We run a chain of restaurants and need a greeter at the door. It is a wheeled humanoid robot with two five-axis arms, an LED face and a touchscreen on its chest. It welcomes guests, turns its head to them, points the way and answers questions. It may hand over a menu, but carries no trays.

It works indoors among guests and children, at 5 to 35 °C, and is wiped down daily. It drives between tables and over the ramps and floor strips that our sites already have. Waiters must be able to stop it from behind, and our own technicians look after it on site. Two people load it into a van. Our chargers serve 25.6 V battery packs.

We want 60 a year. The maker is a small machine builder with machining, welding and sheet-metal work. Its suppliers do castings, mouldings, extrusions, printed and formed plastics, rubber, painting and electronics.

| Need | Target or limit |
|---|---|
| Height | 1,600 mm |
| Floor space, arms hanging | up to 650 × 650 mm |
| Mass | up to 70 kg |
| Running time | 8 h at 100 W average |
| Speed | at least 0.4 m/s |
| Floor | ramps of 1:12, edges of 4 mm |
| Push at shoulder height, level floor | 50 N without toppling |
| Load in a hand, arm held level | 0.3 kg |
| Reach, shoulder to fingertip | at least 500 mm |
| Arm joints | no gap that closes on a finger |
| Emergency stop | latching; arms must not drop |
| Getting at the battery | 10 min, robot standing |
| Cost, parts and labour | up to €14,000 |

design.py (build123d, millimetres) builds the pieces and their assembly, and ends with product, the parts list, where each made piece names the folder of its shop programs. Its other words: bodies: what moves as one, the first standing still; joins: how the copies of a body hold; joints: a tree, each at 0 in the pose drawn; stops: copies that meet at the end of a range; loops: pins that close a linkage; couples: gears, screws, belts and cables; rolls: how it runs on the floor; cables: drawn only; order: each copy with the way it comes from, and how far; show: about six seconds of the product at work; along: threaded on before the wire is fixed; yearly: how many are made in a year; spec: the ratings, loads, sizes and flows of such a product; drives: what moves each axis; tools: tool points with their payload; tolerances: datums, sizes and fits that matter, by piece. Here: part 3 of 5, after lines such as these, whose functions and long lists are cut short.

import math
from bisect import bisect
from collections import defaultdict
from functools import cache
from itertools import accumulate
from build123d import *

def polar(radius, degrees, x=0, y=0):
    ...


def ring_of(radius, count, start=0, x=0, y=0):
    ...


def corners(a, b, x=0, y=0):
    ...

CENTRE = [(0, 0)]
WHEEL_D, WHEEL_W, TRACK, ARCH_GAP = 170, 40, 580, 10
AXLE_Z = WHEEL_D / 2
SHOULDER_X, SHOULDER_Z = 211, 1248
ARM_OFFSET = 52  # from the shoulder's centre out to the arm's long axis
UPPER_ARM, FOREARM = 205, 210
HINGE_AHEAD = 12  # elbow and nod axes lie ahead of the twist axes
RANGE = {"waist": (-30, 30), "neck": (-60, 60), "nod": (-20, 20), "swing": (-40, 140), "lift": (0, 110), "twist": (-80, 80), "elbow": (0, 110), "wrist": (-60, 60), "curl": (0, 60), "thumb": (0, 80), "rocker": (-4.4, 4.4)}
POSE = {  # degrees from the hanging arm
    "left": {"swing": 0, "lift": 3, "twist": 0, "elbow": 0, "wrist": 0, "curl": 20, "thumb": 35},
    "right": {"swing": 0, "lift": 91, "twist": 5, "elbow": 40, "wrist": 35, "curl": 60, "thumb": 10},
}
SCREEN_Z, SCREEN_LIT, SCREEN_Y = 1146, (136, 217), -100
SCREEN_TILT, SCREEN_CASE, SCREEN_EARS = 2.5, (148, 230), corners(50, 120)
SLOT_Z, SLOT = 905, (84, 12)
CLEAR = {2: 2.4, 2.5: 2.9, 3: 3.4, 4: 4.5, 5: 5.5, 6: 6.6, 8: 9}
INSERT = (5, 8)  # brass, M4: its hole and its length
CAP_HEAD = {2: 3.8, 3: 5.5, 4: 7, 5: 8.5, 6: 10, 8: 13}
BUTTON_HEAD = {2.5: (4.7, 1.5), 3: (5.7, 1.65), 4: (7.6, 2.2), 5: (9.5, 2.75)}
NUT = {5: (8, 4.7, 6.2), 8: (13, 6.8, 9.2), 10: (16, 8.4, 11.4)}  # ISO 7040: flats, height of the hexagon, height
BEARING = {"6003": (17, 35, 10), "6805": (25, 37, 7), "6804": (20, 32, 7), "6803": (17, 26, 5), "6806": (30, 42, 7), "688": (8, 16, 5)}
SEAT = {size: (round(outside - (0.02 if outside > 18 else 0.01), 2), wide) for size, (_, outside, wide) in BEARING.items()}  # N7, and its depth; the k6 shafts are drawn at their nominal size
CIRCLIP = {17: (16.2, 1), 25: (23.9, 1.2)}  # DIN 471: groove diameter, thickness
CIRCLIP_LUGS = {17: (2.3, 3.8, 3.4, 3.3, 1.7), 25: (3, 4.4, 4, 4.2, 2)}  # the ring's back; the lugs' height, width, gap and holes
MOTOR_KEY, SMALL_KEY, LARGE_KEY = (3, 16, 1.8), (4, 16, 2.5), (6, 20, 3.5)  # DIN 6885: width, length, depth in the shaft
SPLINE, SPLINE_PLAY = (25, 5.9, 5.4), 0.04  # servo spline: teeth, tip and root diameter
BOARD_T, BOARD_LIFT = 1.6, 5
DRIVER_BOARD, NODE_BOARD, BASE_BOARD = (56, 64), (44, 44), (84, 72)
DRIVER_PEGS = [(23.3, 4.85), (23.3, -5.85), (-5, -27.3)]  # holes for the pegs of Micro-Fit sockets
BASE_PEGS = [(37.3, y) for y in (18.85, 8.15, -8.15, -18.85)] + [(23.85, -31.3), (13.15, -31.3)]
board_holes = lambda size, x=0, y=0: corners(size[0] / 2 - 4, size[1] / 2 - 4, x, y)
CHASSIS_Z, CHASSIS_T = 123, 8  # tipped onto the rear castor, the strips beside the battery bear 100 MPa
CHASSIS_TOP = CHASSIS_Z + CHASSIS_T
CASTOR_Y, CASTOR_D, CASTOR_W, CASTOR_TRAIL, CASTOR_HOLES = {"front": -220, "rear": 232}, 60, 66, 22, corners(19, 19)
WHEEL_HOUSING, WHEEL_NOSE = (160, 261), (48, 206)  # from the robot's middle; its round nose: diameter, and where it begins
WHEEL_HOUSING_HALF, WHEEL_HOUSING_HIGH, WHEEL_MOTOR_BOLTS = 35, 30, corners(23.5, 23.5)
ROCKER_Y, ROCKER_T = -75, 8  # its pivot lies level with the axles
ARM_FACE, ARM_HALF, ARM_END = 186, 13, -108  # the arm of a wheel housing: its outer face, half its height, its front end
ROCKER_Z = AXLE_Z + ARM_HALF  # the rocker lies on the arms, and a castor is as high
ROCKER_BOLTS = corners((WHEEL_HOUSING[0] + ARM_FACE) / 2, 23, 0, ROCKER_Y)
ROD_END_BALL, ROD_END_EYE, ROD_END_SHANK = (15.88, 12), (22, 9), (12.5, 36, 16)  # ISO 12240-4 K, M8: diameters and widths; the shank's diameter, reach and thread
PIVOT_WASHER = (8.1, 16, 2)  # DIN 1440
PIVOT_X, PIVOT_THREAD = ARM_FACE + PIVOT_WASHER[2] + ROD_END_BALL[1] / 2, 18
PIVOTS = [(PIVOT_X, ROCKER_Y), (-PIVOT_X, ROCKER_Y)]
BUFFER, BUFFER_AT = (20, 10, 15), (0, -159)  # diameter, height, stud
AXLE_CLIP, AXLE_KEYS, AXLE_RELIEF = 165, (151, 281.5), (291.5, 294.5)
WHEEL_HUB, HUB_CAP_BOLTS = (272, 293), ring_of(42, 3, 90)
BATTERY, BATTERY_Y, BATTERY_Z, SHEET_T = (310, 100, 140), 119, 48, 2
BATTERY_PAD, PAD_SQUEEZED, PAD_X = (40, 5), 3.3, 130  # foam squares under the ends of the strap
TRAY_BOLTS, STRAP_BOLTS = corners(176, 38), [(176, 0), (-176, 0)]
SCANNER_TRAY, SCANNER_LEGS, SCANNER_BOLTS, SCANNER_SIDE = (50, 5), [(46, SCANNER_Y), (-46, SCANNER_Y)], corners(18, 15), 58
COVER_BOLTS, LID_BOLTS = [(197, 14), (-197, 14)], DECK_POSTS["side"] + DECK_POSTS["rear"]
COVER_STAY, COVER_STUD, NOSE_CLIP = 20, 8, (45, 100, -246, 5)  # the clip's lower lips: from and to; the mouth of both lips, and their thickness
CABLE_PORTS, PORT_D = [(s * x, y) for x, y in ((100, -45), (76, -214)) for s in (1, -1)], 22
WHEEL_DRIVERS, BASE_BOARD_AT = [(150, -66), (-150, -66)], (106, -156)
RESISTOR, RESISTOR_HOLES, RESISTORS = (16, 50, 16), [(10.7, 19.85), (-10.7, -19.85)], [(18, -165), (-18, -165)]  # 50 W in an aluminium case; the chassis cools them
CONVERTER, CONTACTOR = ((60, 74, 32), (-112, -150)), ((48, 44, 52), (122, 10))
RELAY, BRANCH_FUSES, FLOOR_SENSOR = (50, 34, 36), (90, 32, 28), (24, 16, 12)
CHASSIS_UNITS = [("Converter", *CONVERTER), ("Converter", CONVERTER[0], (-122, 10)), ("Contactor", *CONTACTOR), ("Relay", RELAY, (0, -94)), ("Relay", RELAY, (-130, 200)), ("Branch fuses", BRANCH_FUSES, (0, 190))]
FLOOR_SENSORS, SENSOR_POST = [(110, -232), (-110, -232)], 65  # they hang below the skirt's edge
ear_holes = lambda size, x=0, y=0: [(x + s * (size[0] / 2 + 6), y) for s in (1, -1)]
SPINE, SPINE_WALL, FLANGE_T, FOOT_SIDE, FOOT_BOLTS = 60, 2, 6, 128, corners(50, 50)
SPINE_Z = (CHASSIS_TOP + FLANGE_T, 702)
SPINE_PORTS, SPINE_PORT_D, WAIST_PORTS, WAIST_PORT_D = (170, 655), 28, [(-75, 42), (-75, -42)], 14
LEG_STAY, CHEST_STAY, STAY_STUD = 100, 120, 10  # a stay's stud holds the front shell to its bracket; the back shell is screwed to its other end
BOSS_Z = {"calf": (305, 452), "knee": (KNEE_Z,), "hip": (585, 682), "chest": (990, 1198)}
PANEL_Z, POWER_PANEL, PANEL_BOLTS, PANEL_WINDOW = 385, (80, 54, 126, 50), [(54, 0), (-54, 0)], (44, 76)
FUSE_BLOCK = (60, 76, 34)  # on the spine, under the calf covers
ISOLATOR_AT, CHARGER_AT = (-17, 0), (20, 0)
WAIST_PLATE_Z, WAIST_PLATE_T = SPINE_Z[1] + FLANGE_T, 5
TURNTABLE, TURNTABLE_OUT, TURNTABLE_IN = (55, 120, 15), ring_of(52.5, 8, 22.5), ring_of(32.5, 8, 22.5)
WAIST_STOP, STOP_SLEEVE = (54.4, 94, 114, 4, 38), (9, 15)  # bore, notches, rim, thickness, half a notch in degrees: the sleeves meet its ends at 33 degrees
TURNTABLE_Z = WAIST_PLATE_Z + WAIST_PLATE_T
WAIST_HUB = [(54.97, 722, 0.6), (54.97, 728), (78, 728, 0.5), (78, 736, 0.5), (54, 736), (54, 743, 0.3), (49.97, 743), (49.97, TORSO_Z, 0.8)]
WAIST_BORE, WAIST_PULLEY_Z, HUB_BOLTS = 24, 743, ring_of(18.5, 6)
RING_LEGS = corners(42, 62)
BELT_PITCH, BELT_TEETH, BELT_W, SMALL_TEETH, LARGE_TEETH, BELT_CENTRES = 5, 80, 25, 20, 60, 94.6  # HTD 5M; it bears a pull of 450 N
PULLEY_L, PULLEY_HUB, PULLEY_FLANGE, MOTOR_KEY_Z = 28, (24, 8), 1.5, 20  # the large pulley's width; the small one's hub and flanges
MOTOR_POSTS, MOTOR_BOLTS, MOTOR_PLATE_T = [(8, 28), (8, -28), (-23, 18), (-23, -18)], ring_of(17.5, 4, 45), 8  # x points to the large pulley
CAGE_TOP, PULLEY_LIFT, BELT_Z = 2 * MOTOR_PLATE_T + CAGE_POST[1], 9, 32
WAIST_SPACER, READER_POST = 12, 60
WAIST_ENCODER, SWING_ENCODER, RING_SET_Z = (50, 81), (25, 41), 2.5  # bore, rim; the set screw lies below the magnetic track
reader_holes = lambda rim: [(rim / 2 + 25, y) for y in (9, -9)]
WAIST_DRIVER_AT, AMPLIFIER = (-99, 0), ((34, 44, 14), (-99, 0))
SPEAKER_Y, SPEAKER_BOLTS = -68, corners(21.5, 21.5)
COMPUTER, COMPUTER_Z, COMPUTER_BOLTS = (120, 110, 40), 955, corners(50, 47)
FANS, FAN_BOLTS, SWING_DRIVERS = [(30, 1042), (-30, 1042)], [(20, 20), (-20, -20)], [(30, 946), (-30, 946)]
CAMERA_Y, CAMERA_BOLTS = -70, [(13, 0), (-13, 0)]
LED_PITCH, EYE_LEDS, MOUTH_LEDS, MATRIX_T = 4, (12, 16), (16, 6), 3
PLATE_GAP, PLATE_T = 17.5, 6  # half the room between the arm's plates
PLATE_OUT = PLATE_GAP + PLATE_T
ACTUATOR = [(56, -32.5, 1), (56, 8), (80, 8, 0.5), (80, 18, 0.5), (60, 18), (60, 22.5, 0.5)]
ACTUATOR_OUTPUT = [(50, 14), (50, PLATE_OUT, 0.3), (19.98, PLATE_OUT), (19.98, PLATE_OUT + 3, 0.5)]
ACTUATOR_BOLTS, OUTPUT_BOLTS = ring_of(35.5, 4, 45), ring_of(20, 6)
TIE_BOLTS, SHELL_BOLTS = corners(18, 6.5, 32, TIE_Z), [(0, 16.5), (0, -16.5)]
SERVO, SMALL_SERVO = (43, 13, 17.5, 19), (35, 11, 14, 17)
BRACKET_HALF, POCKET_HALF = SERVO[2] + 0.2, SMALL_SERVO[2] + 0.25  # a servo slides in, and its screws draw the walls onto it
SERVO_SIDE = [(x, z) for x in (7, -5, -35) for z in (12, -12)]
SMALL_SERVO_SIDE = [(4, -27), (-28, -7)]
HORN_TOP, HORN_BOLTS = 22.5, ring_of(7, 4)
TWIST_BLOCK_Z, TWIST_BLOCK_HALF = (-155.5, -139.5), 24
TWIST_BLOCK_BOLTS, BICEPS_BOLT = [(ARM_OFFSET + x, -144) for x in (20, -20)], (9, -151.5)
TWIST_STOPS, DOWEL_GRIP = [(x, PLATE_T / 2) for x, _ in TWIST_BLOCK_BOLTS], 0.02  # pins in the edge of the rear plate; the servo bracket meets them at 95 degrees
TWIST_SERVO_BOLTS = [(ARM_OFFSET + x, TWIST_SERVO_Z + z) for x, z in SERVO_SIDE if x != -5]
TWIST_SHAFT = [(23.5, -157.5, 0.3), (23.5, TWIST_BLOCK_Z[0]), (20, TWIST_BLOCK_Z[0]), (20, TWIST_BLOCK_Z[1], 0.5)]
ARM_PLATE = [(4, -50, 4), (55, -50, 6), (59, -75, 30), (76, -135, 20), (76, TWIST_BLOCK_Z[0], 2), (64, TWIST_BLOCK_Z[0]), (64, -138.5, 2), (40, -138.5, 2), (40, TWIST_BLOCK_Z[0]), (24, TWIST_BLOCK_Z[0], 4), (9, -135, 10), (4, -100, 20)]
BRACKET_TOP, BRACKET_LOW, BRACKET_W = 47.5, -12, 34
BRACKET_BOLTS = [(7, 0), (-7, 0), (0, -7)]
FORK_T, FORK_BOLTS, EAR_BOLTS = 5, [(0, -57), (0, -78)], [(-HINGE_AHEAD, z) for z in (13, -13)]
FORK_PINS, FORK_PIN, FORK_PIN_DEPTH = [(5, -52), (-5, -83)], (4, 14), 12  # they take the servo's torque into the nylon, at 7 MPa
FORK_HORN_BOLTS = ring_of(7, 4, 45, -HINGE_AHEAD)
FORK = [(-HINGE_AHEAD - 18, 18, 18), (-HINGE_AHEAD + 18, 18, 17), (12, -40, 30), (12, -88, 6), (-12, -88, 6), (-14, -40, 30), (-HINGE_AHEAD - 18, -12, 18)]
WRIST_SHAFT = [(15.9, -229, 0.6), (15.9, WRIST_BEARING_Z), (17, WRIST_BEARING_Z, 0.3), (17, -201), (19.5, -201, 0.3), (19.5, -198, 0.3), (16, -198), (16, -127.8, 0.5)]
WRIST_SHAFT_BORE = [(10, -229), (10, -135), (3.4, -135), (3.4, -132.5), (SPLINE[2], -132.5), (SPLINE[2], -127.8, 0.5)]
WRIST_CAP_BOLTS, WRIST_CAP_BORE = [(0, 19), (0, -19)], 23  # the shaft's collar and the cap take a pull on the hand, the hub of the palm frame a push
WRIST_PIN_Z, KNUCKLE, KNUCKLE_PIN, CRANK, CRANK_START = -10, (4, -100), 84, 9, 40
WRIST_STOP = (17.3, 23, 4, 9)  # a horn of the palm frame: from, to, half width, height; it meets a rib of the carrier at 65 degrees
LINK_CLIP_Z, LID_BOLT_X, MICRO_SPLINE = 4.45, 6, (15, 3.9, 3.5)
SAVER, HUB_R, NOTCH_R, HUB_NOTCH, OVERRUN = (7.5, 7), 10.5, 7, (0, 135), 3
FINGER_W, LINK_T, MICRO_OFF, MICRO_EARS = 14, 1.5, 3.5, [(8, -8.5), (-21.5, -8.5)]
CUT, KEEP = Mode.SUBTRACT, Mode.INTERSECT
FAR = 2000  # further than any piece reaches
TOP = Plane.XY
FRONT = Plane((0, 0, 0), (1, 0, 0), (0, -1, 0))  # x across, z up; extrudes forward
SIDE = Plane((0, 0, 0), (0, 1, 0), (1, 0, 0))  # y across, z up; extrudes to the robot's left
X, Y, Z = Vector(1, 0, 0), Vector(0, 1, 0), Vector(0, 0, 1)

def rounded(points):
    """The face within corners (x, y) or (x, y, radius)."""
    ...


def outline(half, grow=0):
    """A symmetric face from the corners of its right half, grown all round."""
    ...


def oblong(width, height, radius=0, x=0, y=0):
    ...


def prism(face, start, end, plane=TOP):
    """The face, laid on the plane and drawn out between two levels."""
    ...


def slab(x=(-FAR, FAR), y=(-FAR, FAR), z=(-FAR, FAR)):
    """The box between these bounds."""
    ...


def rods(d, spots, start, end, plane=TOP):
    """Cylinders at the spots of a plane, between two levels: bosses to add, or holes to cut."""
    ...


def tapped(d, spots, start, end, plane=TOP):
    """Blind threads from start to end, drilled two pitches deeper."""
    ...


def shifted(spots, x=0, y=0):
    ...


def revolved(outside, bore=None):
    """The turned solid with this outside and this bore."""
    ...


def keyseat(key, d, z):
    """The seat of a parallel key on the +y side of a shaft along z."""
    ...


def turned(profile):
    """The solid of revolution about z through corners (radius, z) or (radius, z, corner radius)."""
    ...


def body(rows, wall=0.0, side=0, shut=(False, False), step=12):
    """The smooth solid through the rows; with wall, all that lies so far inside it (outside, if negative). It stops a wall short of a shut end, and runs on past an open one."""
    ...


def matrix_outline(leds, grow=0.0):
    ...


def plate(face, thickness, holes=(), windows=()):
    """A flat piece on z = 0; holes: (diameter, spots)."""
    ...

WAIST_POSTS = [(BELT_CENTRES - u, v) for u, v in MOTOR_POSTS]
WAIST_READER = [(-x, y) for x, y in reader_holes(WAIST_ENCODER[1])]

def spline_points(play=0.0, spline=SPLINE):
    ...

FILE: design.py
def twist_block_outline():
    with BuildSketch() as shape:
        Rectangle(2 * TWIST_BLOCK_HALF, 2 * PLATE_GAP)
        Circle(20)
        fillet([v for v in shape.vertices() if abs(v.X) < 12 and abs(v.Y) > 10], 4.2)
    return shape.face()


def make_twist_block():
    """About the twist axis."""
    (low, high), (seat, wide) = TWIST_BLOCK_Z, SEAT["6804"]
    with BuildPart() as block:
        add(prism(twist_block_outline(), low, high))
        add([*rods(29, CENTRE, low, high), *rods(seat, CENTRE, low, low + wide), *rods(seat, CENTRE, high - wide, high)], mode=CUT)
        chamfer([edge for edge in block.edges().filter_by(GeomType.CIRCLE) if edge.is_closed and edge.arc_center.Z in TWIST_BLOCK_Z], 0.4)
        add([hole for s in (1, -1) for hole in tapped(4, shifted(TWIST_BLOCK_BOLTS, -ARM_OFFSET), s * PLATE_GAP, s * (PLATE_GAP - 7.5), FRONT)], mode=CUT)
        add(tapped(3, [(s * BICEPS_BOLT[0], BICEPS_BOLT[1]) for s in (1, -1)], TWIST_BLOCK_HALF, TWIST_BLOCK_HALF - 6, SIDE), mode=CUT)
    return block.part


def make_twist_shaft():
    with BuildPart() as shaft:
        add(revolved(TWIST_SHAFT))
        add(rods(3.2, BRACKET_BOLTS, -170, -130), mode=CUT)
    return shaft.part


def make_arm_plate():
    """x outward, y up the arm."""
    with BuildPart() as side:
        add(plate(rounded(ARM_PLATE), PLATE_T, [(CLEAR[5], TIE_BOLTS), (CLEAR[4], TWIST_BLOCK_BOLTS), (CLEAR[2.5], TWIST_SERVO_BOLTS)], [oblong(26, 44, 6, 38, -106)]))
        add(rods(3 - DOWEL_GRIP, TWIST_STOPS, -TWIST_BLOCK_Z[0], -TWIST_BLOCK_BOLTS[0][1], FRONT), mode=CUT)
    return side.part


def make_servo_bracket():
    """Carries the elbow servo under the twist shaft, and the nod servo over the neck shaft."""
    inside, t = BRACKET_HALF, SHEET_T
    profile = [(inside, BRACKET_LOW), (inside + t, BRACKET_LOW), (inside + t, BRACKET_TOP, 2 * t), (-inside - t, BRACKET_TOP, 2 * t), (-inside - t, BRACKET_LOW), (-inside, BRACKET_LOW), (-inside, BRACKET_TOP - t, t), (inside, BRACKET_TOP - t, t)]
    with BuildPart() as bracket:
        with BuildSketch(SIDE):
            with Locations((-HINGE_AHEAD, 0)):
                add(rounded(profile))
        extrude(amount=BRACKET_W / 2, both=True)
        add([*rods(CLEAR[3], BRACKET_BOLTS, 0, 60), *rods(CLEAR[2.5], [(x, -along) for along, x in SERVO_SIDE], -50, 50, FRONT)], mode=CUT)
    return bracket.part


def make_horn_fork():
    return plate(rounded(FORK), FORK_T, [(CLEAR[3], FORK_BOLTS + FORK_HORN_BOLTS), (3, EAR_BOLTS), (FORK_PIN[0] - DOWEL_GRIP, FORK_PINS)])


def make_idler_fork():
    return plate(rounded(FORK), FORK_T, [(CLEAR[3], FORK_BOLTS), (3, EAR_BOLTS), (SEAT["688"][0], [(-HINGE_AHEAD, 0)])])


def make_wrist_shaft():
    with BuildPart() as shaft:
        add(revolved(WRIST_SHAFT, WRIST_SHAFT_BORE))
        add(prism(rounded(spline_points(SPLINE_PLAY)), WRIST_SHAFT_BORE[-2][1], WRIST_SHAFT_BORE[-1][1]), mode=CUT)
        add(rods(3, [(0, WRIST_PIN_Z - FOREARM)], -20, 20, FRONT), mode=CUT)
    return shaft.part


def make_wrist_cap():
    half, reach = WRIST_STOP[2] - 0.5, WRIST_STOP[1]
    return plate(outline([(half, -reach, 2), (half, -16, 1), (16, -12, 12), (16, 12, 12), (half, 16, 1), (half, reach, 2)]), LINK_T, [(WRIST_CAP_BORE, CENTRE), (CLEAR[3], WRIST_CAP_BOLTS)])


def bare_board(size, hole, *pegs):
    return plate(oblong(*size, 2), BOARD_T, [(hole, board_holes(size)), *pegs])


def make_driver_board():
    return bare_board(DRIVER_BOARD, 3.2, (3, DRIVER_PEGS))


def make_node_board():
    return bare_board(NODE_BOARD, 2.7)


def make_base_board():
    return bare_board(BASE_BOARD, 3.2, (3, BASE_PEGS))


# ---------------------------------------------------------------- bought parts
def hexagon(flats, start, end):
    return prism(rounded(ring_of(flats / math.sqrt(3), 6)), start, end)


def screw(head, d, length, socket):
    with BuildPart() as bolt:
        add(turned([(0, -length), (0.38 * d, -length), (d / 2, 0.12 * d - length), (d / 2, 0), *head, (0, head[-1][1])]))
        add(hexagon(socket, 0.45 * head[-1][1], 20), mode=CUT)
    return bolt.part


def make_cap_screw(d, length):
    return screw([(CAP_HEAD[d] / 2, 0), (CAP_HEAD[d] / 2, 0.9 * d), (0.45 * CAP_HEAD[d], d)], d, length, 0.8 * d)


def make_button_screw(d, length):
    wide, high = BUTTON_HEAD[d]
    return screw([(wide / 2, 0), (wide / 2, 0.15 * high), (0.45 * wide, 0.4 * high), (0.25 * wide, high)], d, length, 0.6 * d)


def make_tapping_screw(d, length):
    with BuildPart() as bolt:
        add(turned([(0, -length), (0.1 * d, -length), (d / 2, 0.8 * d - length), (d / 2, 0), (0.95 * d, 0), (0.95 * d, 0.48 * d), (0.62 * d, 0.83 * d), (0, 0.83 * d)]))
        add([Rot(0, 0, a) * slab((-0.45 * d, 0.45 * d), (-0.1 * d, 0.1 * d), (0.35 * d, d)) for a in (0, 90)], mode=CUT)
    return bolt.part


def make_set_screw(d, length):
    with BuildPart() as bolt:
        add(turned([(0, -length), (0.3 * d, -length), (d / 2, 0.2 * d - length), (d / 2, 0), (0, 0)]))
        add(hexagon(d / 2, -length / 2, 0), mode=CUT)
    return bolt.part


def make_nut(d):
    with BuildPart() as nut:
        add([hexagon(NUT[d][0], 0, NUT[d][1]), revolved([(0.93 * NUT[d][0], 0), (0.93 * NUT[d][0], NUT[d][2], d / 10)])])
        add(rods(d, CENTRE, 0, 20), mode=CUT)
    return nut.part


def sleeve_of(bore, outside, length):
    return revolved([(outside, 0), (outside, length)], [(bore, 0), (bore, length)])


def make_washer():
    return sleeve_of(10.5, 25, 4)


def make_stop_sleeve():
    return sleeve_of(5.3, *STOP_SLEEVE)


def make_link_clip():
    """DIN 6799 for a groove of 1.5."""
    with BuildPart() as clip:
        add(sleeve_of(1.5, 4, 0.4))
        add(slab((0, 3), (-0.64, 0.64)), mode=CUT)
    return clip.part


def make_cable_tie():
    """On its adhesive foot; the cable runs along y, 7 above it."""
    with BuildPart() as tie:
        add([prism(oblong(13, 13, 1), 0, 3.2), *rods(8.4, [(0, 7)], -1.8, 1.8, FRONT)])
        add(rods(6.4, [(0, 7)], -7, 7, FRONT), mode=CUT)
    return tie.part


def make_cable_bush(d):
    """For a hole of d; the flange lies on z = 0."""
    return revolved([(d + 0.2, -5.5, 0.5), (d + 0.2, 0), (d + 4, 0), (d + 4, 1.5, 0.5)], [(d - 3, -5.5, 0.4), (d - 3, 1.5, 0.4)])


def make_pin(d, length):
    return revolved([(d, 0, d / 10), (d, length, d / 10)])


def make_insert():
    return revolved([(INSERT[0], -INSERT[1]), (INSERT[0], 0)], [(4, -INSERT[1]), (4, 0)])


def make_stay(length, stud=STAY_STUD):
    with BuildPart() as post:
        add([hexagon(7, 0, length), *rods(4, CENTRE, -stud, 0)])
        add(rods(4, CENTRE, length - 10, length), mode=CUT)
    return post.part


def make_key(key):
    return prism(oblong(key[0], key[1], key[0] / 2), 0, -key[0], FRONT)


def make_circlip(d):
    (root, thick), (back, high, wide, gap, hole) = CIRCLIP[d], CIRCLIP_LUGS[d]
    inner, across = root / 2, (gap + wide) / 2
    with BuildPart() as clip:
        with BuildSketch():
            with Locations((0, 0.2 * back)):
                Circle(inner + 0.8 * back)
            add(oblong(gap + 2 * wide, root, 0, 0, -root))
            Circle(inner + high, mode=KEEP)
            Circle(inner, mode=CUT)
            add(oblong(gap, 2 * root, 0, 0, -root), mode=CUT)
            with Locations(*[(s * across, -math.sqrt((inner + high - hole) ** 2 - across ** 2)) for s in (1, -1)]):
                Circle(hole / 2, mode=CUT)
        extrude(amount=thick)
    return clip.part


def race(name):
    bore, outside, _ = BEARING[name]
    return bore + 0.32 * (outside - bore)


def make_inner_ring(name):
    return sleeve_of(BEARING[name][0], race(name), BEARING[name][2])


def make_outer_ring(name):
    _, outside, wide = BEARING[name]
    return revolved([(outside, 0, 0.3), (outside, wide, 0.3)], [(race(name) + 0.1, 0), (race(name) + 0.1, wide)])


def make_standoff(length):
    with BuildPart() as post:
        add(hexagon(7, 0, length))
        add(rods(4, CENTRE, 0, length), mode=CUT)
    return post.part


def make_board_standoff():
    with BuildPart() as post:
        add([hexagon(5.5, 0, BOARD_LIFT), *rods(3, CENTRE, -4, 0)])
        add(rods(3, CENTRE, 1, BOARD_LIFT), mode=CUT)
    return post.part


def make_turntable_outer():
    with BuildPart() as ring:
        add(sleeve_of(85.1, *TURNTABLE[1:]))
        add([*rods(CLEAR[5], TURNTABLE_OUT, 0, 20), *rods(9.5, TURNTABLE_OUT, TURNTABLE[2] - 5.4, 20)], mode=CUT)
    return ring.part


def make_turntable_inner():
    with BuildPart() as ring:
        add(sleeve_of(TURNTABLE[0], 85, TURNTABLE[2]))
        add(rods(5, TURNTABLE_IN, 0, 20), mode=CUT)
    return ring.part


def keyway(key, d, start, end):
    return slab((-key[0] / 2, key[0] / 2), (0, d / 2 + key[0] - key[2] + 0.2), (start, end))


def make_wheel():
    """z from the robot's middle."""
    inner, outer = TRACK / 2 - WHEEL_W / 2, TRACK / 2 + WHEEL_W / 2
    with BuildPart() as wheel:
        add(turned([(7.5, WHEEL_HUB[0]), (16, WHEEL_HUB[0]), (18, 283), (62, 283), (66, inner), (WHEEL_D / 2, inner, 10), (WHEEL_D / 2, outer, 10), (67, outer), (65, WHEEL_HUB[1]), (7.5, WHEEL_HUB[1])]))
        add([keyway(SMALL_KEY, 15, 0, 300), *rods(3, HUB_CAP_BOLTS, 0, 300)], mode=CUT)
    return wheel.part


def make_wheel_motor():
    """Gearbox, motor and brake behind the flange at z = 0."""
    with BuildPart() as motor:
        add([prism(oblong(60, 60, 5), -8, 0), revolved([(44, -145, 1), (44, -132), (56, -132), (56, -108), (57, -108), (57, -56), (52, -56), (52, 0), (39.96, 0), (39.96, 2)])])
        add([*rods(20.1, CENTRE, -22, 2), *rods(CLEAR[5], WHEEL_MOTOR_BOLTS, -8, 0)], mode=CUT)
    return motor.part


def make_wheel_motor_output():
    with BuildPart() as output:
        add(rods(20, CENTRE, -22, 2))
        add([*rods(12.03, CENTRE, -19, 2), keyway(SMALL_KEY, 12, -19, 2)], mode=CUT)
    return output.part


def make_castor_mount():
    """The plate seats on z = 0."""
    with BuildPart() as mount:
        add([prism(oblong(50, 50, 5), -3, 0), *rods(30, CENTRE, -26, -3), *rods(8, CENTRE, -50, -26)])
        add(rods(CLEAR[5], CASTOR_HOLES, -3, 0), mode=CUT)
    return mount.part


CASTOR_AXLE = (CASTOR_TRAIL, CASTOR_D / 2 - ROCKER_Z)


def make_castor_fork():
    with BuildPart() as fork:
        add([*rods(26, CENTRE, -54, -26.1), *rods(CASTOR_D - 12, [CASTOR_AXLE], -15, 15, FRONT)])
        add([*rods(8.1, CENTRE, -50.1, 0), *rods(8.1, [CASTOR_AXLE], -15, 15, FRONT)], mode=CUT)
    return fork.part


def make_castor_wheels():
    half = [(4, 15.1), (CASTOR_D / 2, 15.1, 3), (CASTOR_D / 2, CASTOR_W / 2, 5), (20, CASTOR_W / 2), (18, 30), (0, 30)]
    return turned([(p[0], -p[1], *p[2:]) for p in half[::-1]] + half)


def make_rod_end():
    """The ball's bore lies along z, and the shank points to +y."""
    (eye, wide), (neck, reach, thread) = ROD_END_EYE, ROD_END_SHANK
    with BuildPart() as end:
        add([revolved([(eye, -wide / 2, 1), (eye, wide / 2, 1)]), *rods(neck, CENTRE, -9.5, -reach, FRONT), FRONT.location * Rot(0, 0, 30) * hexagon(14, -reach, 5 - reach)])
        add(rods(8, CENTRE, thread - reach, -reach, FRONT), mode=CUT)
        Sphere(ROD_END_BALL[0] / 2 + 0.03, mode=CUT)
    return end.part


def make_rod_end_ball():
    d, wide = ROD_END_BALL
    with BuildPart() as ball:
        Sphere(d / 2)
        add(slab(z=(-wide / 2, wide / 2)), mode=KEEP)
        add(rods(8, CENTRE, -wide, wide), mode=CUT)
    return ball.part


def make_buffer():
    d, high, stud = BUFFER
    return revolved([(6, -stud, 0.6), (6, 0), (d, 0), (d, 2), (d - 3, high)])


def make_resistor():
    """Its solder tags stand out along y."""
    wide, long, high = RESISTOR
    with BuildPart() as case:
        add([prism(oblong(wide, long), 0, high), *[prism(oblong(8, 10, 1, *spot), 0, 2) for spot in RESISTOR_HOLES], *rods(3, [(0, high / 2)], -long / 2 - 10, long / 2 + 10, FRONT)])
        add([*rods(CLEAR[3], RESISTOR_HOLES, 0, 2), *rods(6, RESISTOR_HOLES, 2, high), *[slab((x - 0.6, x + 0.6), z=(high - 2, FAR)) for x in (-4.5, -1.5, 1.5, 4.5)]], mode=CUT)
    return case.part


def make_battery():
    return prism(oblong(*BATTERY[:2], 4), 0, BATTERY[2])


def make_battery_pad():
    return prism(oblong(BATTERY_PAD[0], BATTERY_PAD[0]), 0, -BATTERY_PAD[1])


def boxed_unit(size, fins=0):
    """A closed unit on a foot with two ears."""
    with BuildPart() as unit:
        add([prism(oblong(*size[:2], 3), 0, size[2]), prism(oblong(size[0] + 24, 16, 4), 0, 3)])
        add([*rods(CLEAR[4], ear_holes(size), 0, 3), *[slab((x - 1.5, x + 1.5), z=(size[2] - 6, FAR)) for k in range(fins) for x in [(k - (fins - 1) / 2) * 7]]], mode=CUT)
    return unit.part


def make_converter():
    return boxed_unit(CONVERTER[0], 7)


def make_contactor():
    return boxed_unit(CONTACTOR[0])


def make_fuse_block():
    return boxed_unit(FUSE_BLOCK)


def make_floor_sensor():
    """It hangs from its foot, and looks along +y."""
    with BuildPart() as sensor:
        add(boxed_unit(FLOOR_SENSOR))
        add(rods(6, [(0, FLOOR_SENSOR[2] / 2 + 1)], -FLOOR_SENSOR[1] / 2, 1 - FLOOR_SENSOR[1] / 2, FRONT), mode=CUT)
    return sensor.part


def make_amplifier():
    return boxed_unit(AMPLIFIER[0], 3)


def make_scanner():
    with BuildPart() as scanner:
        add([prism(oblong(SCANNER_SIDE, SCANNER_SIDE, 9), 0, 48), revolved([(56, 48), (50, 72, 3)])])
        add(rods(3, SCANNER_BOLTS, 0, 8), mode=CUT)
    return scanner.part


def make_panel_nut(d):
    with BuildPart() as nut:
        add(hexagon(d + 5, -4, 0))
        add(rods(d, CENTRE, -4, 0), mode=CUT)
    return nut.part


def make_isolator():
    with BuildPart() as switch:
        add([revolved([(20, -42), (20, -14), (22, -14), (22, 0), (30, 0), (30, 5, 1)]), prism(oblong(26, 8, 3), 5, 14)])
    return switch.part


def make_charge_socket():
    return revolved([(16, -16), (16, 0), (20, 0), (20, 2), (16, 2), (16, 8)]) - rods(12, CENTRE, -4, 8)[0]


def make_stop_button():
    return revolved([(20, -47), (20, -13), (22, -13), (22, 0), (29.5, 0), (29.5, 11), (18, 11), (18, 20), (40, 20), (40, 32, 2), (30, 39, 2)])


def make_key_switch():
    """The key is out; a lug stands in the notch of the panel hole."""
    with BuildPart() as head:
        add([revolved([(22, -16), (22, 0), (30, 0), (30, 9, 1.5), (19, 9), (19, 10.5, 0.6)]), slab((-1.5, 1.5), (10, 12.7), (-1.6, 0))])
        add([slab((-1, 1), (-4, 4), (0, 11)), slab((-1.6, 1.6), (9, 12), (-16, -12))], mode=CUT)
    return head.part


def make_key_contacts():
    """It latches onto the barrel behind the nut, with a lug in the barrel's groove."""
    with BuildPart() as block:
        add([prism(oblong(30, 34), -20, -12), *[prism(oblong(9.8, 40, 0, x), -43, -20) for x in (10, -10)]])
        add(rods(22.1, CENTRE, -16, -12), mode=CUT)
        add(slab((-1.5, 1.5), (9.1, 12), (-16, -12)))
    return block.part


def gear_motor(d, sections, pilot, bolts, thread, shaft):
    """The face lies on z = 0; sections: (diameter, length) from it backward."""
    ends = [0, *accumulate(-length for _, length in sections)]
    with BuildPart() as motor:
        add([rod for (wide, _), a, b in zip(sections, ends, ends[1:]) for rod in rods(wide, CENTRE, a, b)] + rods(pilot[0], CENTRE, 0, pilot[1]))
        add([*rods(shaft + 0.1, CENTRE, -10, 5), *rods(thread, bolts, -8, 0)], mode=CUT)
    return motor.part


def make_swing_motor():
    return gear_motor(42, [(42, 48), (41, 52), (42, 28)], (24.96, 2), MOTOR_BOLTS, 4, 10)


def make_waist_motor():
    return gear_motor(42, [(42, 48), (41, 46)], (24.96, 2), MOTOR_BOLTS, 4, 10)


def make_lift_actuator():
    with BuildPart() as case:
        add(revolved(ACTUATOR))
        add([*rods(ACTUATOR_OUTPUT[0][0] + 0.1, CENTRE, ACTUATOR_OUTPUT[0][1], 30), *rods(CLEAR[4], ACTUATOR_BOLTS, 0, 30)], mode=CUT)
    return case.part


def make_lift_actuator_output():
    with BuildPart() as flange:
        add(revolved(ACTUATOR_OUTPUT))
        add(rods(4, OUTPUT_BOLTS, PLATE_OUT - 8, PLATE_OUT), mode=CUT)
    return flange.part


def make_motor_shaft(d, length):
    with BuildPart() as shaft:
        add(revolved([(d, -10), (d, length, 0.4)]))
        add(keyseat(MOTOR_KEY, d, MOTOR_KEY_Z), mode=CUT)
    return shaft.part


pitch_radius = lambda teeth: teeth * BELT_PITCH / (2 * math.pi)
BELT_LAND = 0.57


def toothed(teeth, start, end):
    """A groove lies on +x."""
    tip = pitch_radius(teeth) - BELT_LAND
    with BuildPart() as rim:
        with BuildSketch(TOP.offset(start)):
            Circle(tip)
            with PolarLocations(tip - 0.5, teeth):
                Circle(1.65, mode=CUT)
        extrude(amount=end - start)
    return rim.part


def make_small_pulley():
    """The hub's end lies on z = 0."""
    (hub, low), flange = PULLEY_HUB, 2 * (pitch_radius(SMALL_TEETH) - BELT_LAND) + 5
    high = low + 2 * PULLEY_FLANGE + BELT_W + 2
    with BuildPart() as pulley:
        add(toothed(SMALL_TEETH, low + PULLEY_FLANGE, high - PULLEY_FLANGE))
        add([*rods(hub, CENTRE, 0, low), *rods(flange, CENTRE, low, low + PULLEY_FLANGE), *rods(flange, CENTRE, high - PULLEY_FLANGE, high)])
        add(rods(18, CENTRE, 0, high), mode=CUT)
    return pulley.part


def make_large_pulley(bore):
    """It has no flanges, so the belt slides on; the keyway lies on +y."""
    with BuildPart() as pulley:
        add(toothed(LARGE_TEETH, 0, PULLEY_L))
        add([*rods(bore + 0.02, CENTRE, 0, PULLEY_L), keyway(LARGE_KEY, bore, 0, PULLEY_L)], mode=CUT)
    return pulley.part


BELT_ANGLE = math.degrees(math.asin((pitch_radius(LARGE_TEETH) - pitch_radius(SMALL_TEETH)) / BELT_CENTRES))


def belt_loop(grow):
    small, large = pitch_radius(SMALL_TEETH) + grow, pitch_radius(LARGE_TEETH) + grow
    a, b = polar(small, 90 + BELT_ANGLE), polar(large, 90 + BELT_ANGLE, BELT_CENTRES)
    c, d = (b[0], -b[1]), (a[0], -a[1])
    return Face(Wire([Edge.make_line(a, b), Edge.make_three_point_arc(b, (BELT_CENTRES + large, 0), c), Edge.make_line(c, d), Edge.make_three_point_arc(d, (-small, 0), a)]))


def make_belt():
    """The small pulley turns about z, the large one at x = BELT_CENTRES; a tooth lies in the middle of each wrap."""
    small, large = pitch_radius(SMALL_TEETH), pitch_radius(LARGE_TEETH)
    wraps, sunk, teeth = (small * math.radians(90 - BELT_ANGLE), BELT_CENTRES * math.cos(math.radians(BELT_ANGLE))), BELT_LAND + 0.4, []
    for k in range(BELT_TEETH // 2 + 1):
        s = k * BELT_PITCH
        if s <= wraps[0]:
            teeth.append(polar(small - sunk, 180 - math.degrees(s / small)))
        elif s <= sum(wraps):
            teeth.append(polar(s - wraps[0], BELT_ANGLE, *polar(small - sunk, 90 + BELT_ANGLE)))
        else:
            teeth.append(polar(large - sunk, (BELT_TEETH // 2 - k) * 360 / LARGE_TEETH, BELT_CENTRES))
    with BuildPart() as belt:
        with BuildSketch(TOP.offset(-BELT_W / 2)):
            add(belt_loop(1.17))
            add(belt_loop(-BELT_LAND), mode=CUT)
            with Locations(*teeth, *[(x, -y) for x, y in teeth[1:-1]]):
                Circle(1.4)
        extrude(amount=BELT_W)
    return belt.part


def make_encoder_ring(size, length):
    """The magnetic rim lies at the low end."""
    with BuildPart() as ring:
        add(revolved([(size[1], 0), (size[1], 10), (size[0] + 3.6, 10), (size[0] + 3.6, length)], [(size[0] + 0.02, 0), (size[0] + 0.02, length)]))
        add(rods(3, [(0, RING_SET_Z)], 0, size[1], SIDE), mode=CUT)
    return ring.part


def make_encoder_reader():
    """Its face looks along -x at a rim that lies on x = 0."""
    with BuildPart() as reader:
        add(prism(oblong(30, 28, 2, 15.3), 0, 8))
        add(rods(CLEAR[4], reader_holes(0), 0, 8), mode=CUT)
    return reader.part


def servo_case(idler):
    """The output turns about z and looks up; the case lies toward -x."""
    back, nose, half, high = SERVO
    with BuildPart() as case:
        add(prism(rounded([(nose, -half, 3), (nose, half, 3), (-back, half, 3), (-back, -half, 3)]), -high, high))
        if idler:
            add([*rods(10.4, CENTRE, -HORN_TOP, -high), *rods(BEARING["688"][0] + 0.006, CENTRE, -HORN_TOP - FORK_T, -high)])
        add([*rods(19.1, CENTRE, high - 4, high), *[hole for s in (1, -1) for hole in rods(2.5, SERVO_SIDE, s * half, s * (half - 6), FRONT)]], mode=CUT)
    return case.part


def make_twist_servo():
    return servo_case(False)


def make_hinge_servo():
    return servo_case(True)


def make_servo_horn():
    with BuildPart() as horn:
        add([*rods(19, CENTRE, SERVO[3] - 4, HORN_TOP), *rods(23, CENTRE, SERVO[3] + 0.5, HORN_TOP)])
        add(rods(3, HORN_BOLTS, HORN_TOP - 6.5, HORN_TOP), mode=CUT)
    return horn.part


def make_small_servo():
    """Its face lies on z = 0."""
    back, nose, half, high = SMALL_SERVO
    with BuildPart() as case:
        add([prism(rounded([(nose, -half, 3), (nose, half, 3), (-back, half, 3), (-back, -half, 3)]), -2 * high, 0), *rods(13, CENTRE, 0, 1.5)])
        add([*rods(6.04, CENTRE, -6, 2), *[hole for s in (1, -1) for hole in rods(2.5, SMALL_SERVO_SIDE, s * half, s * (half - 6), FRONT)]], mode=CUT)
    return case.part


def make_small_servo_spline():
    with BuildPart() as spline:
        add([*rods(5.94, CENTRE, -6, 1.5), prism(rounded(spline_points()), 1.5, 6)])
        add(rods(3, CENTRE, -1, 6), mode=CUT)
    return spline.part


def make_micro_servo():
    """Its face lies on z = 0; flat ears stand off both ends."""
    with BuildPart() as case:
        add([slab((-18.5, 5), (-4, 4), (-17, 0)), slab((-24.5, 11), (-0.5, 0.5), (-12, -5))])
        add([*rods(4.1, CENTRE, -5, 0), *rods(2.3, MICRO_EARS, -1, 1, FRONT)], mode=CUT)
    return case.part


def make_micro_spline():
    with BuildPart() as spline:
        add([*rods(4, CENTRE, -5, 0.5), prism(rounded(spline_points(0, MICRO_SPLINE)), 0.5, 3.5)])
        add(rods(2, CENTRE, -2, 4), mode=CUT)
    return spline.part

def make_servo_saver():
    """A C-spring round its barrel ties the crank to the splined hub; the three are drawn as one."""
    barrel, high = SAVER
    with BuildPart() as saver:
        add([*rods(barrel, CENTRE, 0.5, high), prism(oblong(CRANK + 6, 6, 3, CRANK / 2), 0.5, 2.5), *rods(1.5, [(CRANK, 0)], 2.5, 5.6)])
        add([*rods(2, [(CRANK, 0)], 2.5, LINK_CLIP_Z), *rods(2, [(CRANK, 0)], LINK_CLIP_Z + 0.44, 5.6)])
        add([prism(rounded(spline_points(SPLINE_PLAY, MICRO_SPLINE)), 0, 3.5), *rods(CLEAR[2], CENTRE, 0, high), slab((-barrel, 0.8 - barrel / 2), (-0.8, 0.8), (3, high))], mode=CUT)
    return saver.part


def make_computer():
    with BuildPart() as box:
        add(prism(oblong(*COMPUTER[:2], 6), 0, COMPUTER[2]))
        add([*rods(3, COMPUTER_BOLTS, 0, 7), *[slab((x - 2, x + 2), z=(COMPUTER[2] - 8, FAR)) for x in range(-48, 49, 8)]], mode=CUT)
    return box.part


def make_fan():
    with BuildPart() as fan:
        add(prism(oblong(50, 50, 4), 0, 15))
        add([*rods(47, CENTRE, 0, 15), *rods(4, corners(*FAN_BOLTS[0]), 0, 15)], mode=CUT)
        add([*rods(24, CENTRE, 0, 14), *[Rot(0, 0, a) * slab((0, 24), (-1, 1), (0, 2)) for a in range(0, 360, 90)], *[Rot(0, 0, a) * Pos(16, 0, 8) * Rot(40, 0, 0) * slab((-6, 6.5), (-6, 6), (-0.5, 0.5)) for a in range(0, 360, 60)]])
    return fan.part


def make_screen():
    with BuildPart() as screen:
        add([prism(oblong(*SCREEN_LIT, 1), -2, 0), prism(oblong(*SCREEN_CASE, 2), -13, -2), *[prism(oblong(12, 14, 2, x, y * 0.985), -12.5, -11) for x, y in SCREEN_EARS]])
        add(rods(2.4, SCREEN_EARS, -14, 0), mode=CUT)
    return screen.part


def make_depth_camera():
    with BuildPart() as camera:
        add([prism(oblong(90, 24, 6), -22, 0), prism(oblong(108, 12, 3), -1.5, 0), prism(oblong(*SLOT, SLOT[1] / 2), 0, 14)])
        add(rods(2.4, [(50, 0), (-50, 0)], -2, 0), mode=CUT)
    return camera.part


def make_face_camera():
    with BuildPart() as camera:
        add([prism(oblong(32, 24, 2), 0, 1.6), prism(oblong(20, 20, 2), 0, 10), revolved([(18, 10), (18, 27, 1)])])
        add(rods(2.4, CAMERA_BOLTS, 0, 2), mode=CUT)
    return camera.part


def make_microphone():
    return rods(9.7, CENTRE, -6.7, 0)[0]


def make_speaker():
    """The frame's face lies on z = 0, the magnet behind."""
    with BuildPart() as speaker:
        add([prism(oblong(52, 52, 6), -1.5, 0), turned([(0, -32), (19, -32), (19, -16), (14, -16), (24, -1.5), (0, -1.5)])])
        add([turned([(0, -8), (7, -10), (22, 0), (0, 0)]), *rods(3.2, SPEAKER_BOLTS, -2, 0)], mode=CUT)
    return speaker.part


def make_matrix(leds):
    """The LEDs' faces lie on z = 0."""
    with BuildPart() as panel:
        add(prism(matrix_outline(leds), -MATRIX_T, 0))
        for turn, count in zip((0, 90), leds):
            add([Rot(0, 0, turn) * slab((x - 0.5, x + 0.5), (-50, 50), (-1, 0)) for k in range(1, count) for x in [(k - count / 2) * LED_PITCH]], mode=CUT)
    return panel.part


# ---------------------------------------------------------------- putting it together
PLACES, BODIES, JOINS = defaultdict(list), defaultdict(list), []
JOINTS, STOPS, DRIVES, COUPLES, LOOPS, TOOLS = [], [], [], [], [], []
HERE, FLIP, TURN = Location(), Rot(180, 0, 0), Rot(0, 0, 180)
RATING = {  # N m rated and peak, degrees a second; a peak is the limit that is set in the driver or servo
    "wheel": (6, 11, 336),  # 0.059 N m/A x 50 x 0.8: 2.6 A rated, 4.7 A peak
    "waist": (10, 20, 30),  # 0.095 N m x 50 x 3 x 0.78
    "swing": (15, 15, 60),  # 0.127 N m x 50 x 3 x 0.79; the peak is held at 15, and pulls 314 N in the belt, and 233 on the cage's outer bearing
    "lift": (15, 20, 60),  # 0.21 N m x 100 x 0.7
    "twist": (3.5, 8, 90), "elbow": (3.5, 8, 90), "nod": (3.5, 8, 60),  # brushless: a third of 10.6 N m at stall; 3.3 A peak
    "neck": (1.5, 2.9, 90), "wrist": (1.5, 2.9, 120),  # brushless: a third of 4.4 N m at stall; 1.5 A peak
    "curl": (0.1, 0.2, 120), "thumb": (0.1, 0.2, 120),  # each is limited to 0.5 A, and is eased off when the current shows a grip; four fingers press with 8 N
}


def point(frame, *xyz):
    return [round(v, 3) for v in (frame * Pos(*xyz)).position]


def heading(frame, way):
    return [round(v, 5) for v in (frame * Pos(*way)).position - frame.position]


class Bench:
    """A group of pieces that is built aside, step by step. Places and ways count in its frame."""

    def __init__(self, name, body, frame=HERE, steps=None):
        self.name, self.body, self.frame, self.steps = name, body, frame, [] if steps is None else steps

    def on(self, body=None, frame=None):
        """The same group, for pieces of another link."""
        return Bench(self.name, body or self.body, frame or self.frame, self.steps)

    def copy(self, piece, place=HERE, body=None, **joins):
        PLACES[piece].append(self.frame * place)
        name = f"{piece}-{len(PLACES[piece])}"
        BODIES[body or self.body].append(name)
        JOINS.extend([name, other, kind] for kind, others in joins.items() for other in ([others] if isinstance(others, str) else others))
        return name

    def step(self, copies, way=None, travel=60):
        """way: where the copies come from, or a list of moves from their place outward."""
        moves = {} if way is None else {"path": [heading(self.frame, move) for move in way]} if isinstance(way, list) else {"from": heading(self.frame, way), "travel": travel}
        self.steps.append({"put": copies, **moves})
        return copies

    def put(self, piece, place=HERE, way=None, travel=60, body=None, **joins):
        return self.step([self.copy(piece, place, body, **joins)], way, travel)[0]

    def row(self, piece, spots, level, plane=TOP, way=1, travel=None):
        """Screws, nuts or posts at the spots of a plane; they come from above it, or from below."""
        travel = travel or float(piece.split("x")[-1]) + 3
        return self.step([self.copy(piece, plane.location * Pos(*spot, level) * (HERE if way > 0 else FLIP)) for spot in spots], plane.z_dir * way, travel)

    def unit(self, fixed, moving, place, body, way=None, travel=60, turn=0):
        """A motor or servo, and its output."""
        return self.step([self.copy(fixed, place), self.copy(moving, place * Rot(0, 0, turn), body)], way, travel)

    def bearing(self, size, place, way, seat, body, travel=20):
        """Pressed into its seat; gives the inner ring, which belongs to the body."""
        return self.step([self.copy(f"Outer ring {size}", place, press=seat), self.copy(f"Inner ring {size}", place, body)], way, travel)[1]

    def spindle(self, piece, link, size, places, way, seat, travel):
        """A shaft in two bearings, with no force through their balls: the first is pressed onto the shaft and goes into the seat by its outer ring; a sleeve presses the second on both rings."""
        group = Bench(f"{self.name} spindle", self.body, self.frame)
        shaft = group.on(link.body, link.frame).put(piece)
        JOINS.append([group.bearing(size, places[0], -way, seat, link.body, travel), shaft, "press"])
        self.take(group, way, travel)
        JOINS.append([self.bearing(size, places[1], -way, seat, link.body, travel), shaft, "press"])

    def bushes(self, d, spots, level, plane, wall):
        self.step([self.copy(f"Cable bush {d}", plane.location * Pos(*spot, level), press=wall) for spot in spots], plane.z_dir, 10)

    def inserts(self, spots, seat, boss):
        self.step([self.copy("Insert", FRONT.location * Pos(*spot, seat) * FLIP, press=boss) for spot in spots], Y, 10)

    def board(self, piece, size, plane):
        self.row("Board standoff", board_holes(size), 0, plane, travel=8)
        self.put(piece, plane.location * Pos(0, 0, BOARD_LIFT), plane.z_dir, 15)
        self.row("Button screw M3x5", board_holes(size), BOARD_LIFT + BOARD_T, plane)

    def node_board(self, z, across):
        plane = Plane((0, 13, z), across, Y)
        self.put("Node board", plane.location, Y, 15)
        self.row("Tapping screw 2.2x6.5", board_holes(NODE_BOARD), BOARD_T, plane)

    def take(self, group, way=None, travel=60):
        self.steps.append({"group": group.name, "steps": group.steps})
        self.step(["@" + group.name], way, travel)


def hinge(name, on, moves, frame, axis, kind=None, posed=0, by=None, brake=False, **more):
    JOINTS.append({"name": name, "type": "hinge", "on": on, "moves": moves, "at": point(frame, 0, 0, 0), "axis": heading(frame, axis), **({"range": [end - posed for end in RANGE[kind]]} if kind in RANGE else {}), **more})
    if by:
        DRIVES.append({"joint": name, "by": by, **dict(zip(("rated", "peak", "speed"), RATING[kind])), "brake": brake})


def at(x=0, y=0, z=0, turned_about=False):
    return Plane((x, y, z), -X if turned_about else X, Z)


def wheel_drive(side, hand):
    frame, body = hand * Pos(0, 0, AXLE_Z) * SIDE.location, f"{side} wheel"
    bench = Bench(f"{side} wheel drive", "rocker", frame)
    wheel, inner = bench.on(body), WHEEL_HOUSING[0]
    housing, pivot = bench.put("Wheel housing", hand), (ROCKER_Y if side == "left" else -ROCKER_Y, 0)
    bench.spindle("Wheel axle", wheel, "6003", [Pos(0, 0, z) for z in (WHEEL_HOUSING[1] - BEARING["6003"][2], AXLE_CLIP + 1)], Z, housing, 125)
    wheel.put("Circlip 17", Pos(0, 0, AXLE_CLIP), -Z, 30)
    wheel.step([wheel.copy("Small key", Pos(0, d / 2 - SMALL_KEY[2], z)) for d, z in zip((12, 15), AXLE_KEYS)], Y, 10)
    motor = bench.unit("Wheel motor", "Wheel motor output", Pos(0, 0, inner), body, -Z, 30)
    bench.row("Cap screw M5x16", WHEEL_MOTOR_BOLTS, inner - 8, way=-1)
    bench.put("Pivot washer", Pos(*pivot, ARM_FACE), Z, 10)
    bench.on("base").unit("Rod end", "Rod end ball", Pos(*pivot, PIVOT_X), "rocker", Z, 10)
    bench.row("Cap screw M8x30", [pivot], PIVOT_X + ROD_END_BALL[1] / 2)
    tyre = wheel.put("Wheel", HERE, Z, 45)
    wheel.put("Hub washer", Pos(0, 0, WHEEL_HUB[1]), Z, 20)
    wheel.put("Nut M10", Pos(0, 0, WHEEL_HUB[1] + 4), Z, 20)
    wheel.put("Hub cap", HERE, Z, 25)
    wheel.row("Cap screw M3x10", HUB_CAP_BOLTS, WHEEL_HUB[1] + 3)
    hinge(body, "rocker", body, frame, Z if side == "left" else -Z, "wheel", by=motor, brake=True)
    return bench, housing, [body, tyre]


def castor(carrier, end):
    """The front one is screwed to the rocker, the rear one on spacers to the chassis."""
    frame, fork, wheels = Pos(0, CASTOR_Y[end], ROCKER_Z) * Rot(0, 0, -90), f"{end} castor", f"{end} castor wheels"
    axle, piece = FRONT.location * Pos(*CASTOR_AXLE), f"{end.title()} castor"
    bench = carrier.on(frame=frame)
    if end == "front":
        bench.row("Button screw M5x20", CASTOR_HOLES, ROCKER_T)
    else:
        bench.row("Cap screw M5x45", CASTOR_HOLES, CHASSIS_TOP - ROCKER_Z)
        bench.step([bench.copy("Castor spacer", Pos(*spot)) for spot in CASTOR_HOLES], -Z, 40)
    tyres = bench.copy(f"{piece} wheels", axle, wheels)
    bench.step([bench.copy(f"{piece} mount"), bench.copy(f"{piece} fork", HERE, fork), tyres], -Z, 20)
    bench.row("Nut M5", CASTOR_HOLES, -3, way=-1, travel=12)
    hinge(fork, carrier.body, fork, frame, Z)
    hinge(wheels, fork, wheels, frame * axle, -Z)
    return [wheels, tyres]


def build_running_gear(robot, chassis):
    """It hangs on two rod ends, which need no lining up. The floor sets its tilt, until the buffer or the wheel housings meet the chassis; at the foot of a ramp of 1:12 it takes 3.7 degrees."""
    rocker, wheels = Bench("running gear", "rocker"), []
    rocker.put("Rocker", Pos(0, 0, ROCKER_Z))
    for side, hand in (("left", HERE), ("right", TURN)):
        drive, housing, tyre = wheel_drive(side, hand)
        rocker.take(drive, -Z, 60)
        rocker.row("Cap screw M6x20", [spot for spot in ROCKER_BOLTS if (spot[0] > 0) == (side == "left")], ROCKER_Z + ROCKER_T)
        wheels.append(tyre)
    buffer = rocker.put("Buffer", Pos(*BUFFER_AT, ROCKER_Z + ROCKER_T), Z, 20)
    wheels += [castor(rocker, "front"), castor(robot, "rear")]
    rocker.step([rocker.copy("Pivot washer", Pos(*spot, CHASSIS_Z - PIVOT_WASHER[2]), "base") for spot in PIVOTS], Z, 10)
    robot.take(rocker, -Z, 80)
    robot.row("Cap screw M8x25", PIVOTS, CHASSIS_TOP)
    hinge("rocker", "base", "rocker", Pos(0, ROCKER_Y, AXLE_Z), X, "rocker", holds_by="load")
    STOPS.extend({"joint": "rocker", "at": end, "between": [copy, chassis]} for end, copy in zip(RANGE["rocker"], (buffer, housing)))
    return wheels


def boxed(bench, piece, size, plane):
    bench.put(piece, plane.location, plane.z_dir, 20)
    bench.row("Cap screw M4x8", ear_holes(size), 3, plane)


def build_base(robot):
    chassis = robot.put("Chassis", Pos(0, 0, CHASSIS_Z))
    robot.bushes(PORT_D, CABLE_PORTS, CHASSIS_TOP, TOP, chassis)
    wheels = build_running_gear(robot, chassis)
    for spot in FLOOR_SENSORS:
        ears, foot = ear_holes(FLOOR_SENSOR, *spot), CHASSIS_Z - SENSOR_POST
        robot.row(f"Post {SENSOR_POST}", ears, CHASSIS_Z, way=-1, travel=10)
        robot.row("Cap screw M4x16", ears, CHASSIS_TOP)
        robot.put("Floor sensor", Pos(*spot, foot) * FLIP, -Z, 10)
        robot.row("Cap screw M4x10", ears, foot - 3, way=-1)

    spine = Bench("spine", "base")
    tube = spine.put("Spine")
    spine.put("Spine foot", Pos(0, 0, CHASSIS_TOP), -Z, 10, weld=tube)
    spine.put("Spine head", Pos(0, 0, SPINE_Z[1]), Z, 10, weld=tube)
    spine.step([spine.copy("Cover bracket", FRONT.location * Pos(0, z, SPINE / 2), weld=tube) for part in ("calf", "knee", "hip") for z in BOSS_Z[part]], -Y, 10)
    rear, flank = [Plane(way * (SPINE / 2 + FLANGE_T) + Z * PANEL_Z, Z, way) for way in (Y, -X)]
    for pad in (rear, flank):
        spine.put("Spine pad", pad.offset(-FLANGE_T).location, pad.z_dir, 10, weld=tube)
    spine.bushes(SPINE_PORT_D, [(z, 0) for z in SPINE_PORTS], SPINE / 2, Plane((0, 0, 0), Z, Y), tube)
    robot.take(spine, Z, 20)
    robot.row("Cap screw M8x25", FOOT_BOLTS, SPINE_Z[0])
    robot.row("Nut M8", FOOT_BOLTS, CHASSIS_Z, way=-1, travel=18)

    bay, flange = at(0, BATTERY_Y), CHASSIS_TOP + SHEET_T
    robot.put("Battery tray", Pos(0, BATTERY_Y, flange) * FLIP, Z, 90)
    robot.row("Cap screw M5x8", TRAY_BOLTS, flange, bay)
    robot.put("Battery", Pos(0, BATTERY_Y, BATTERY_Z), Z, 90)
    strap = Bench("battery strap", "base", bay.location)
    band = strap.put("Battery strap", Pos(0, 0, flange))
    strap.step([strap.copy("Battery pad", Pos(x, 0, BATTERY_Z + BATTERY[2] + PAD_SQUEEZED), glue=band) for x in (PAD_X, -PAD_X)], -Z, 70)
    robot.take(strap, Z, 80)
    robot.row("Cap screw M5x10", STRAP_BOLTS, flange + SHEET_T, bay)
    for piece, size, spot in CHASSIS_UNITS:
        boxed(robot, piece, size, at(*spot, CHASSIS_TOP))
    for spot in WHEEL_DRIVERS:
        robot.board("Driver board", DRIVER_BOARD, at(*spot, CHASSIS_TOP, spot[0] > 0))
    robot.board("Base board", BASE_BOARD, at(*BASE_BOARD_AT, CHASSIS_TOP))
    robot.step([robot.copy("Resistor", Pos(*spot, CHASSIS_TOP)) for spot in RESISTORS], Z, 20)
    robot.row("Cap screw M3x8", [hole for spot in RESISTORS for hole in shifted(RESISTOR_HOLES, *spot)], CHASSIS_TOP + 2, travel=25)
    robot.row(f"Stay {COVER_STAY}", COVER_BOLTS, CHASSIS_TOP, travel=COVER_STUD + 2)

    boxed(robot, "Fuse block", FUSE_BLOCK, flank)
    panel = Bench("power panel", "base", rear.location)
    panel.put("Power panel")
    for piece, nut, spot in (("Isolator", "Panel nut 22", ISOLATOR_AT), ("Charge socket", "Panel nut 16", CHARGER_AT)):
        panel.put(piece, Pos(*spot, POWER_PANEL[1]), Z, 50)
        panel.put(nut, Pos(*spot, POWER_PANEL[1] - SHEET_T), -Z, 50)
    robot.take(panel, Y, 20)
    robot.row("Cap screw M4x6", PANEL_BOLTS, SHEET_T, rear)
    return wheels


def belt_motor(name, body, frame, motor):
    """A gearmotor with its cage and pulley. The frame lies on the motor's face, with x toward the large pulley."""
    bench, rotor = Bench(f"{name} motor", body, frame), f"{name} pinion"
    pinion, lid = Bench(rotor, rotor, frame), Bench(f"{name} cage plate", body, frame * Pos(0, 0, CAGE_TOP) * FLIP)
    for side in (bench, lid):
        side.bearing("6803", Pos(0, 0, MOTOR_PLATE_T - BEARING["6803"][2]), Z, side.put("Motor plate"), rotor, 10)
    pair = bench.unit(motor, motor + " shaft", HERE, rotor, -Z, 40)
    bench.row("Cap screw M4x14", MOTOR_BOLTS, MOTOR_PLATE_T)
    bench.put("Motor key", Pos(0, 5 - MOTOR_KEY[2], MOTOR_KEY_Z), Y, 8, rotor)
    shaft = pinion.put("Pinion shaft")
    pulley = pinion.put("Small pulley", Pos(0, 0, PULLEY_LIFT), Z, 50, press=shaft)
    bench.take(pinion, Z, 35)
    bench.row("Cage post", MOTOR_POSTS, MOTOR_PLATE_T, travel=10)
    bench.take(lid, Z, 10)
    if body == "base":
        bench.row("Cap screw M4x16", MOTOR_POSTS, CAGE_TOP)
    else:
        bench.row("Cap screw M4x16", MOTOR_POSTS, 0, way=-1)
    hinge(rotor, body, rotor, frame, Z)
    return bench, pair, pulley


def belt(bench, name, motor, small, large):
    copy = bench.on(frame=motor.frame).copy("Belt", Pos(0, 0, BELT_Z))
    bench.steps.append({"put": [copy], "in_place": "wound"})  # the endless belt is laid round the small pulley before its cage is shut, slid onto the large one, and tightened at the slots
    COUPLES.append({"follows": f"{name} pinion", "drive": name, "between": [small, large], "belt": copy})


def build_waist(robot):
    torso, top = robot.on("torso"), TURNTABLE_Z
    deck = Bench("waist plate", "base")
    deck.bushes(WAIST_PORT_D, WAIST_PORTS, top, TOP, deck.put("Waist plate", Pos(0, 0, WAIST_PLATE_Z)))
    deck.board("Driver board", DRIVER_BOARD, at(*WAIST_DRIVER_AT, top, True))
    boxed(deck, "Amplifier", AMPLIFIER[0], Plane((*AMPLIFIER[1], WAIST_PLATE_Z), Y, -Z))
    robot.take(deck, Z, 40)
    robot.unit("Turntable outer", "Turntable inner", Pos(0, 0, top), "torso", Z, 20)
    sunk, stops = top + TURNTABLE[2] - 5.4, TURNTABLE_OUT[::4]
    robot.row("Cap screw M5x20", [spot for spot in TURNTABLE_OUT if spot not in stops], sunk)
    robot.row("Stop sleeve", stops, sunk, travel=10)
    robot.row("Cap screw M5x35", stops, sunk + STOP_SLEEVE[1])
    torso.put("Waist hub", HERE, Z, 20)
    torso.put("Waist stop", Pos(0, 0, WAIST_HUB[3][1]), Z, 150)
    torso.row("Button screw M5x25", TURNTABLE_IN, WAIST_HUB[3][1] + WAIST_STOP[3])
    torso.put("Large key", Pos(0, 25 - LARGE_KEY[2], WAIST_PULLEY_Z + PULLEY_L / 2), Y, 10)
    large = torso.put("Waist pulley", Pos(0, 0, WAIST_PULLEY_Z), Z, 150)
    torso.put("Waist encoder ring", Pos(0, 0, WAIST_PULLEY_Z + PULLEY_L), Z, 120)
    torso.row("Set screw M3x5", [(0, WAIST_PULLEY_Z + PULLEY_L + RING_SET_Z)], WAIST_HUB[-1][0] / 2 + 5, SIDE, travel=20)
    motor, pair, small = belt_motor("waist", "base", Pos(BELT_CENTRES, 0, top + WAIST_SPACER) * TURN, "Waist motor")
    robot.row("Motor spacer", WAIST_POSTS, top, travel=10)
    robot.take(motor, Z, 140)
    robot.row("Cap screw M4x35", WAIST_POSTS, WAIST_PLATE_Z, way=-1)
    belt(robot, "waist", motor, small, large)
    robot.row(f"Post {READER_POST}", WAIST_READER, top, travel=10)
    robot.row("Cap screw M4x12", WAIST_READER, WAIST_PLATE_Z, way=-1)
    robot.put("Encoder reader", TURN * Pos(WAIST_ENCODER[1] / 2, 0, top + READER_POST), Z, 15)
    robot.row("Button screw M4x16", WAIST_READER, top + READER_POST + 8)
    robot.put("Waist ring", HERE, Z, 180)
    robot.row("Tapping screw 4.2x16", RING_LEGS, WAIST_PLATE_Z, way=-1, travel=110)
    hinge("waist", "base", "torso", Pos(0, 0, top), Z, "waist", by=pair)


def frames(side):
    """Shoulder, upper arm, elbow, forearm, wrist and hand. The right arm is the left one, turned about."""
    pose, hand, s = POSE[side], HERE if side == "left" else TURN, 1 if side == "left" else -1
    shoulder = Pos(s * SHOULDER_X, 0, SHOULDER_Z) * Rot(-pose["swing"], 0, 0) * hand
    upper = shoulder * Rot(0, -pose["lift"], 0)
    elbow = upper * Pos(ARM_OFFSET, 0, -UPPER_ARM) * hand * Rot(0, 0, s * pose["twist"])
    forearm = elbow * Pos(0, -HINGE_AHEAD) * Rot(-pose["elbow"], 0, 0) * Pos(0, HINGE_AHEAD)
    wrist = forearm * Rot(0, 0, s * pose["wrist"])
    return shoulder, upper, elbow, forearm, wrist, wrist * Pos(0, 0, -FOREARM) * hand


def servo_hinge(bench, moving, frame, bend):
    """The servo in its bracket, and the fork on it. The bench holds the bracket; the fork is in the frame, bent so far."""
    place = Plane((0, -HINGE_AHEAD, 0), -Z, X).location
    pair = bench.unit("Hinge servo", "Servo horn", place, moving, -Z, 60, 45 - bend)
    fork, idler = bench.on(moving, frame), Bench(f"{moving} idler", moving, frame)
    plate = idler.put("Idler fork", SIDE.location * Pos(0, 0, -HORN_TOP - FORK_T))
    ring = idler.bearing("688", SIDE.location * Pos(-HINGE_AHEAD, 0, -HORN_TOP - FORK_T), -X, plate, bench.body, 10)
    JOINS.append([ring, pair[0], "press"])
    fork.take(idler, -X, 10)
    plate = fork.put("Horn fork", SIDE.location * Pos(0, 0, HORN_TOP), X, 10)
    fork.row("Button screw M3x10", FORK_HORN_BOLTS, HORN_TOP + FORK_T, SIDE)
    return pair, plate


def fasten_to_fork(bench, plate, carrier):
    """The screws only clamp; two pins carry the torque, in holes that are reamed through fork and nylon together once the screws are tight."""
    both_sides(bench, "Tapping screw 2.9x16", FORK_BOLTS, HORN_TOP + FORK_T, SIDE)
    bench.step([bench.copy("Pin 4x14", SIDE.location * Pos(*spot, HORN_TOP + FORK_T - FORK_PIN[1]), press=[plate, carrier]) for spot in FORK_PINS], X, 16)
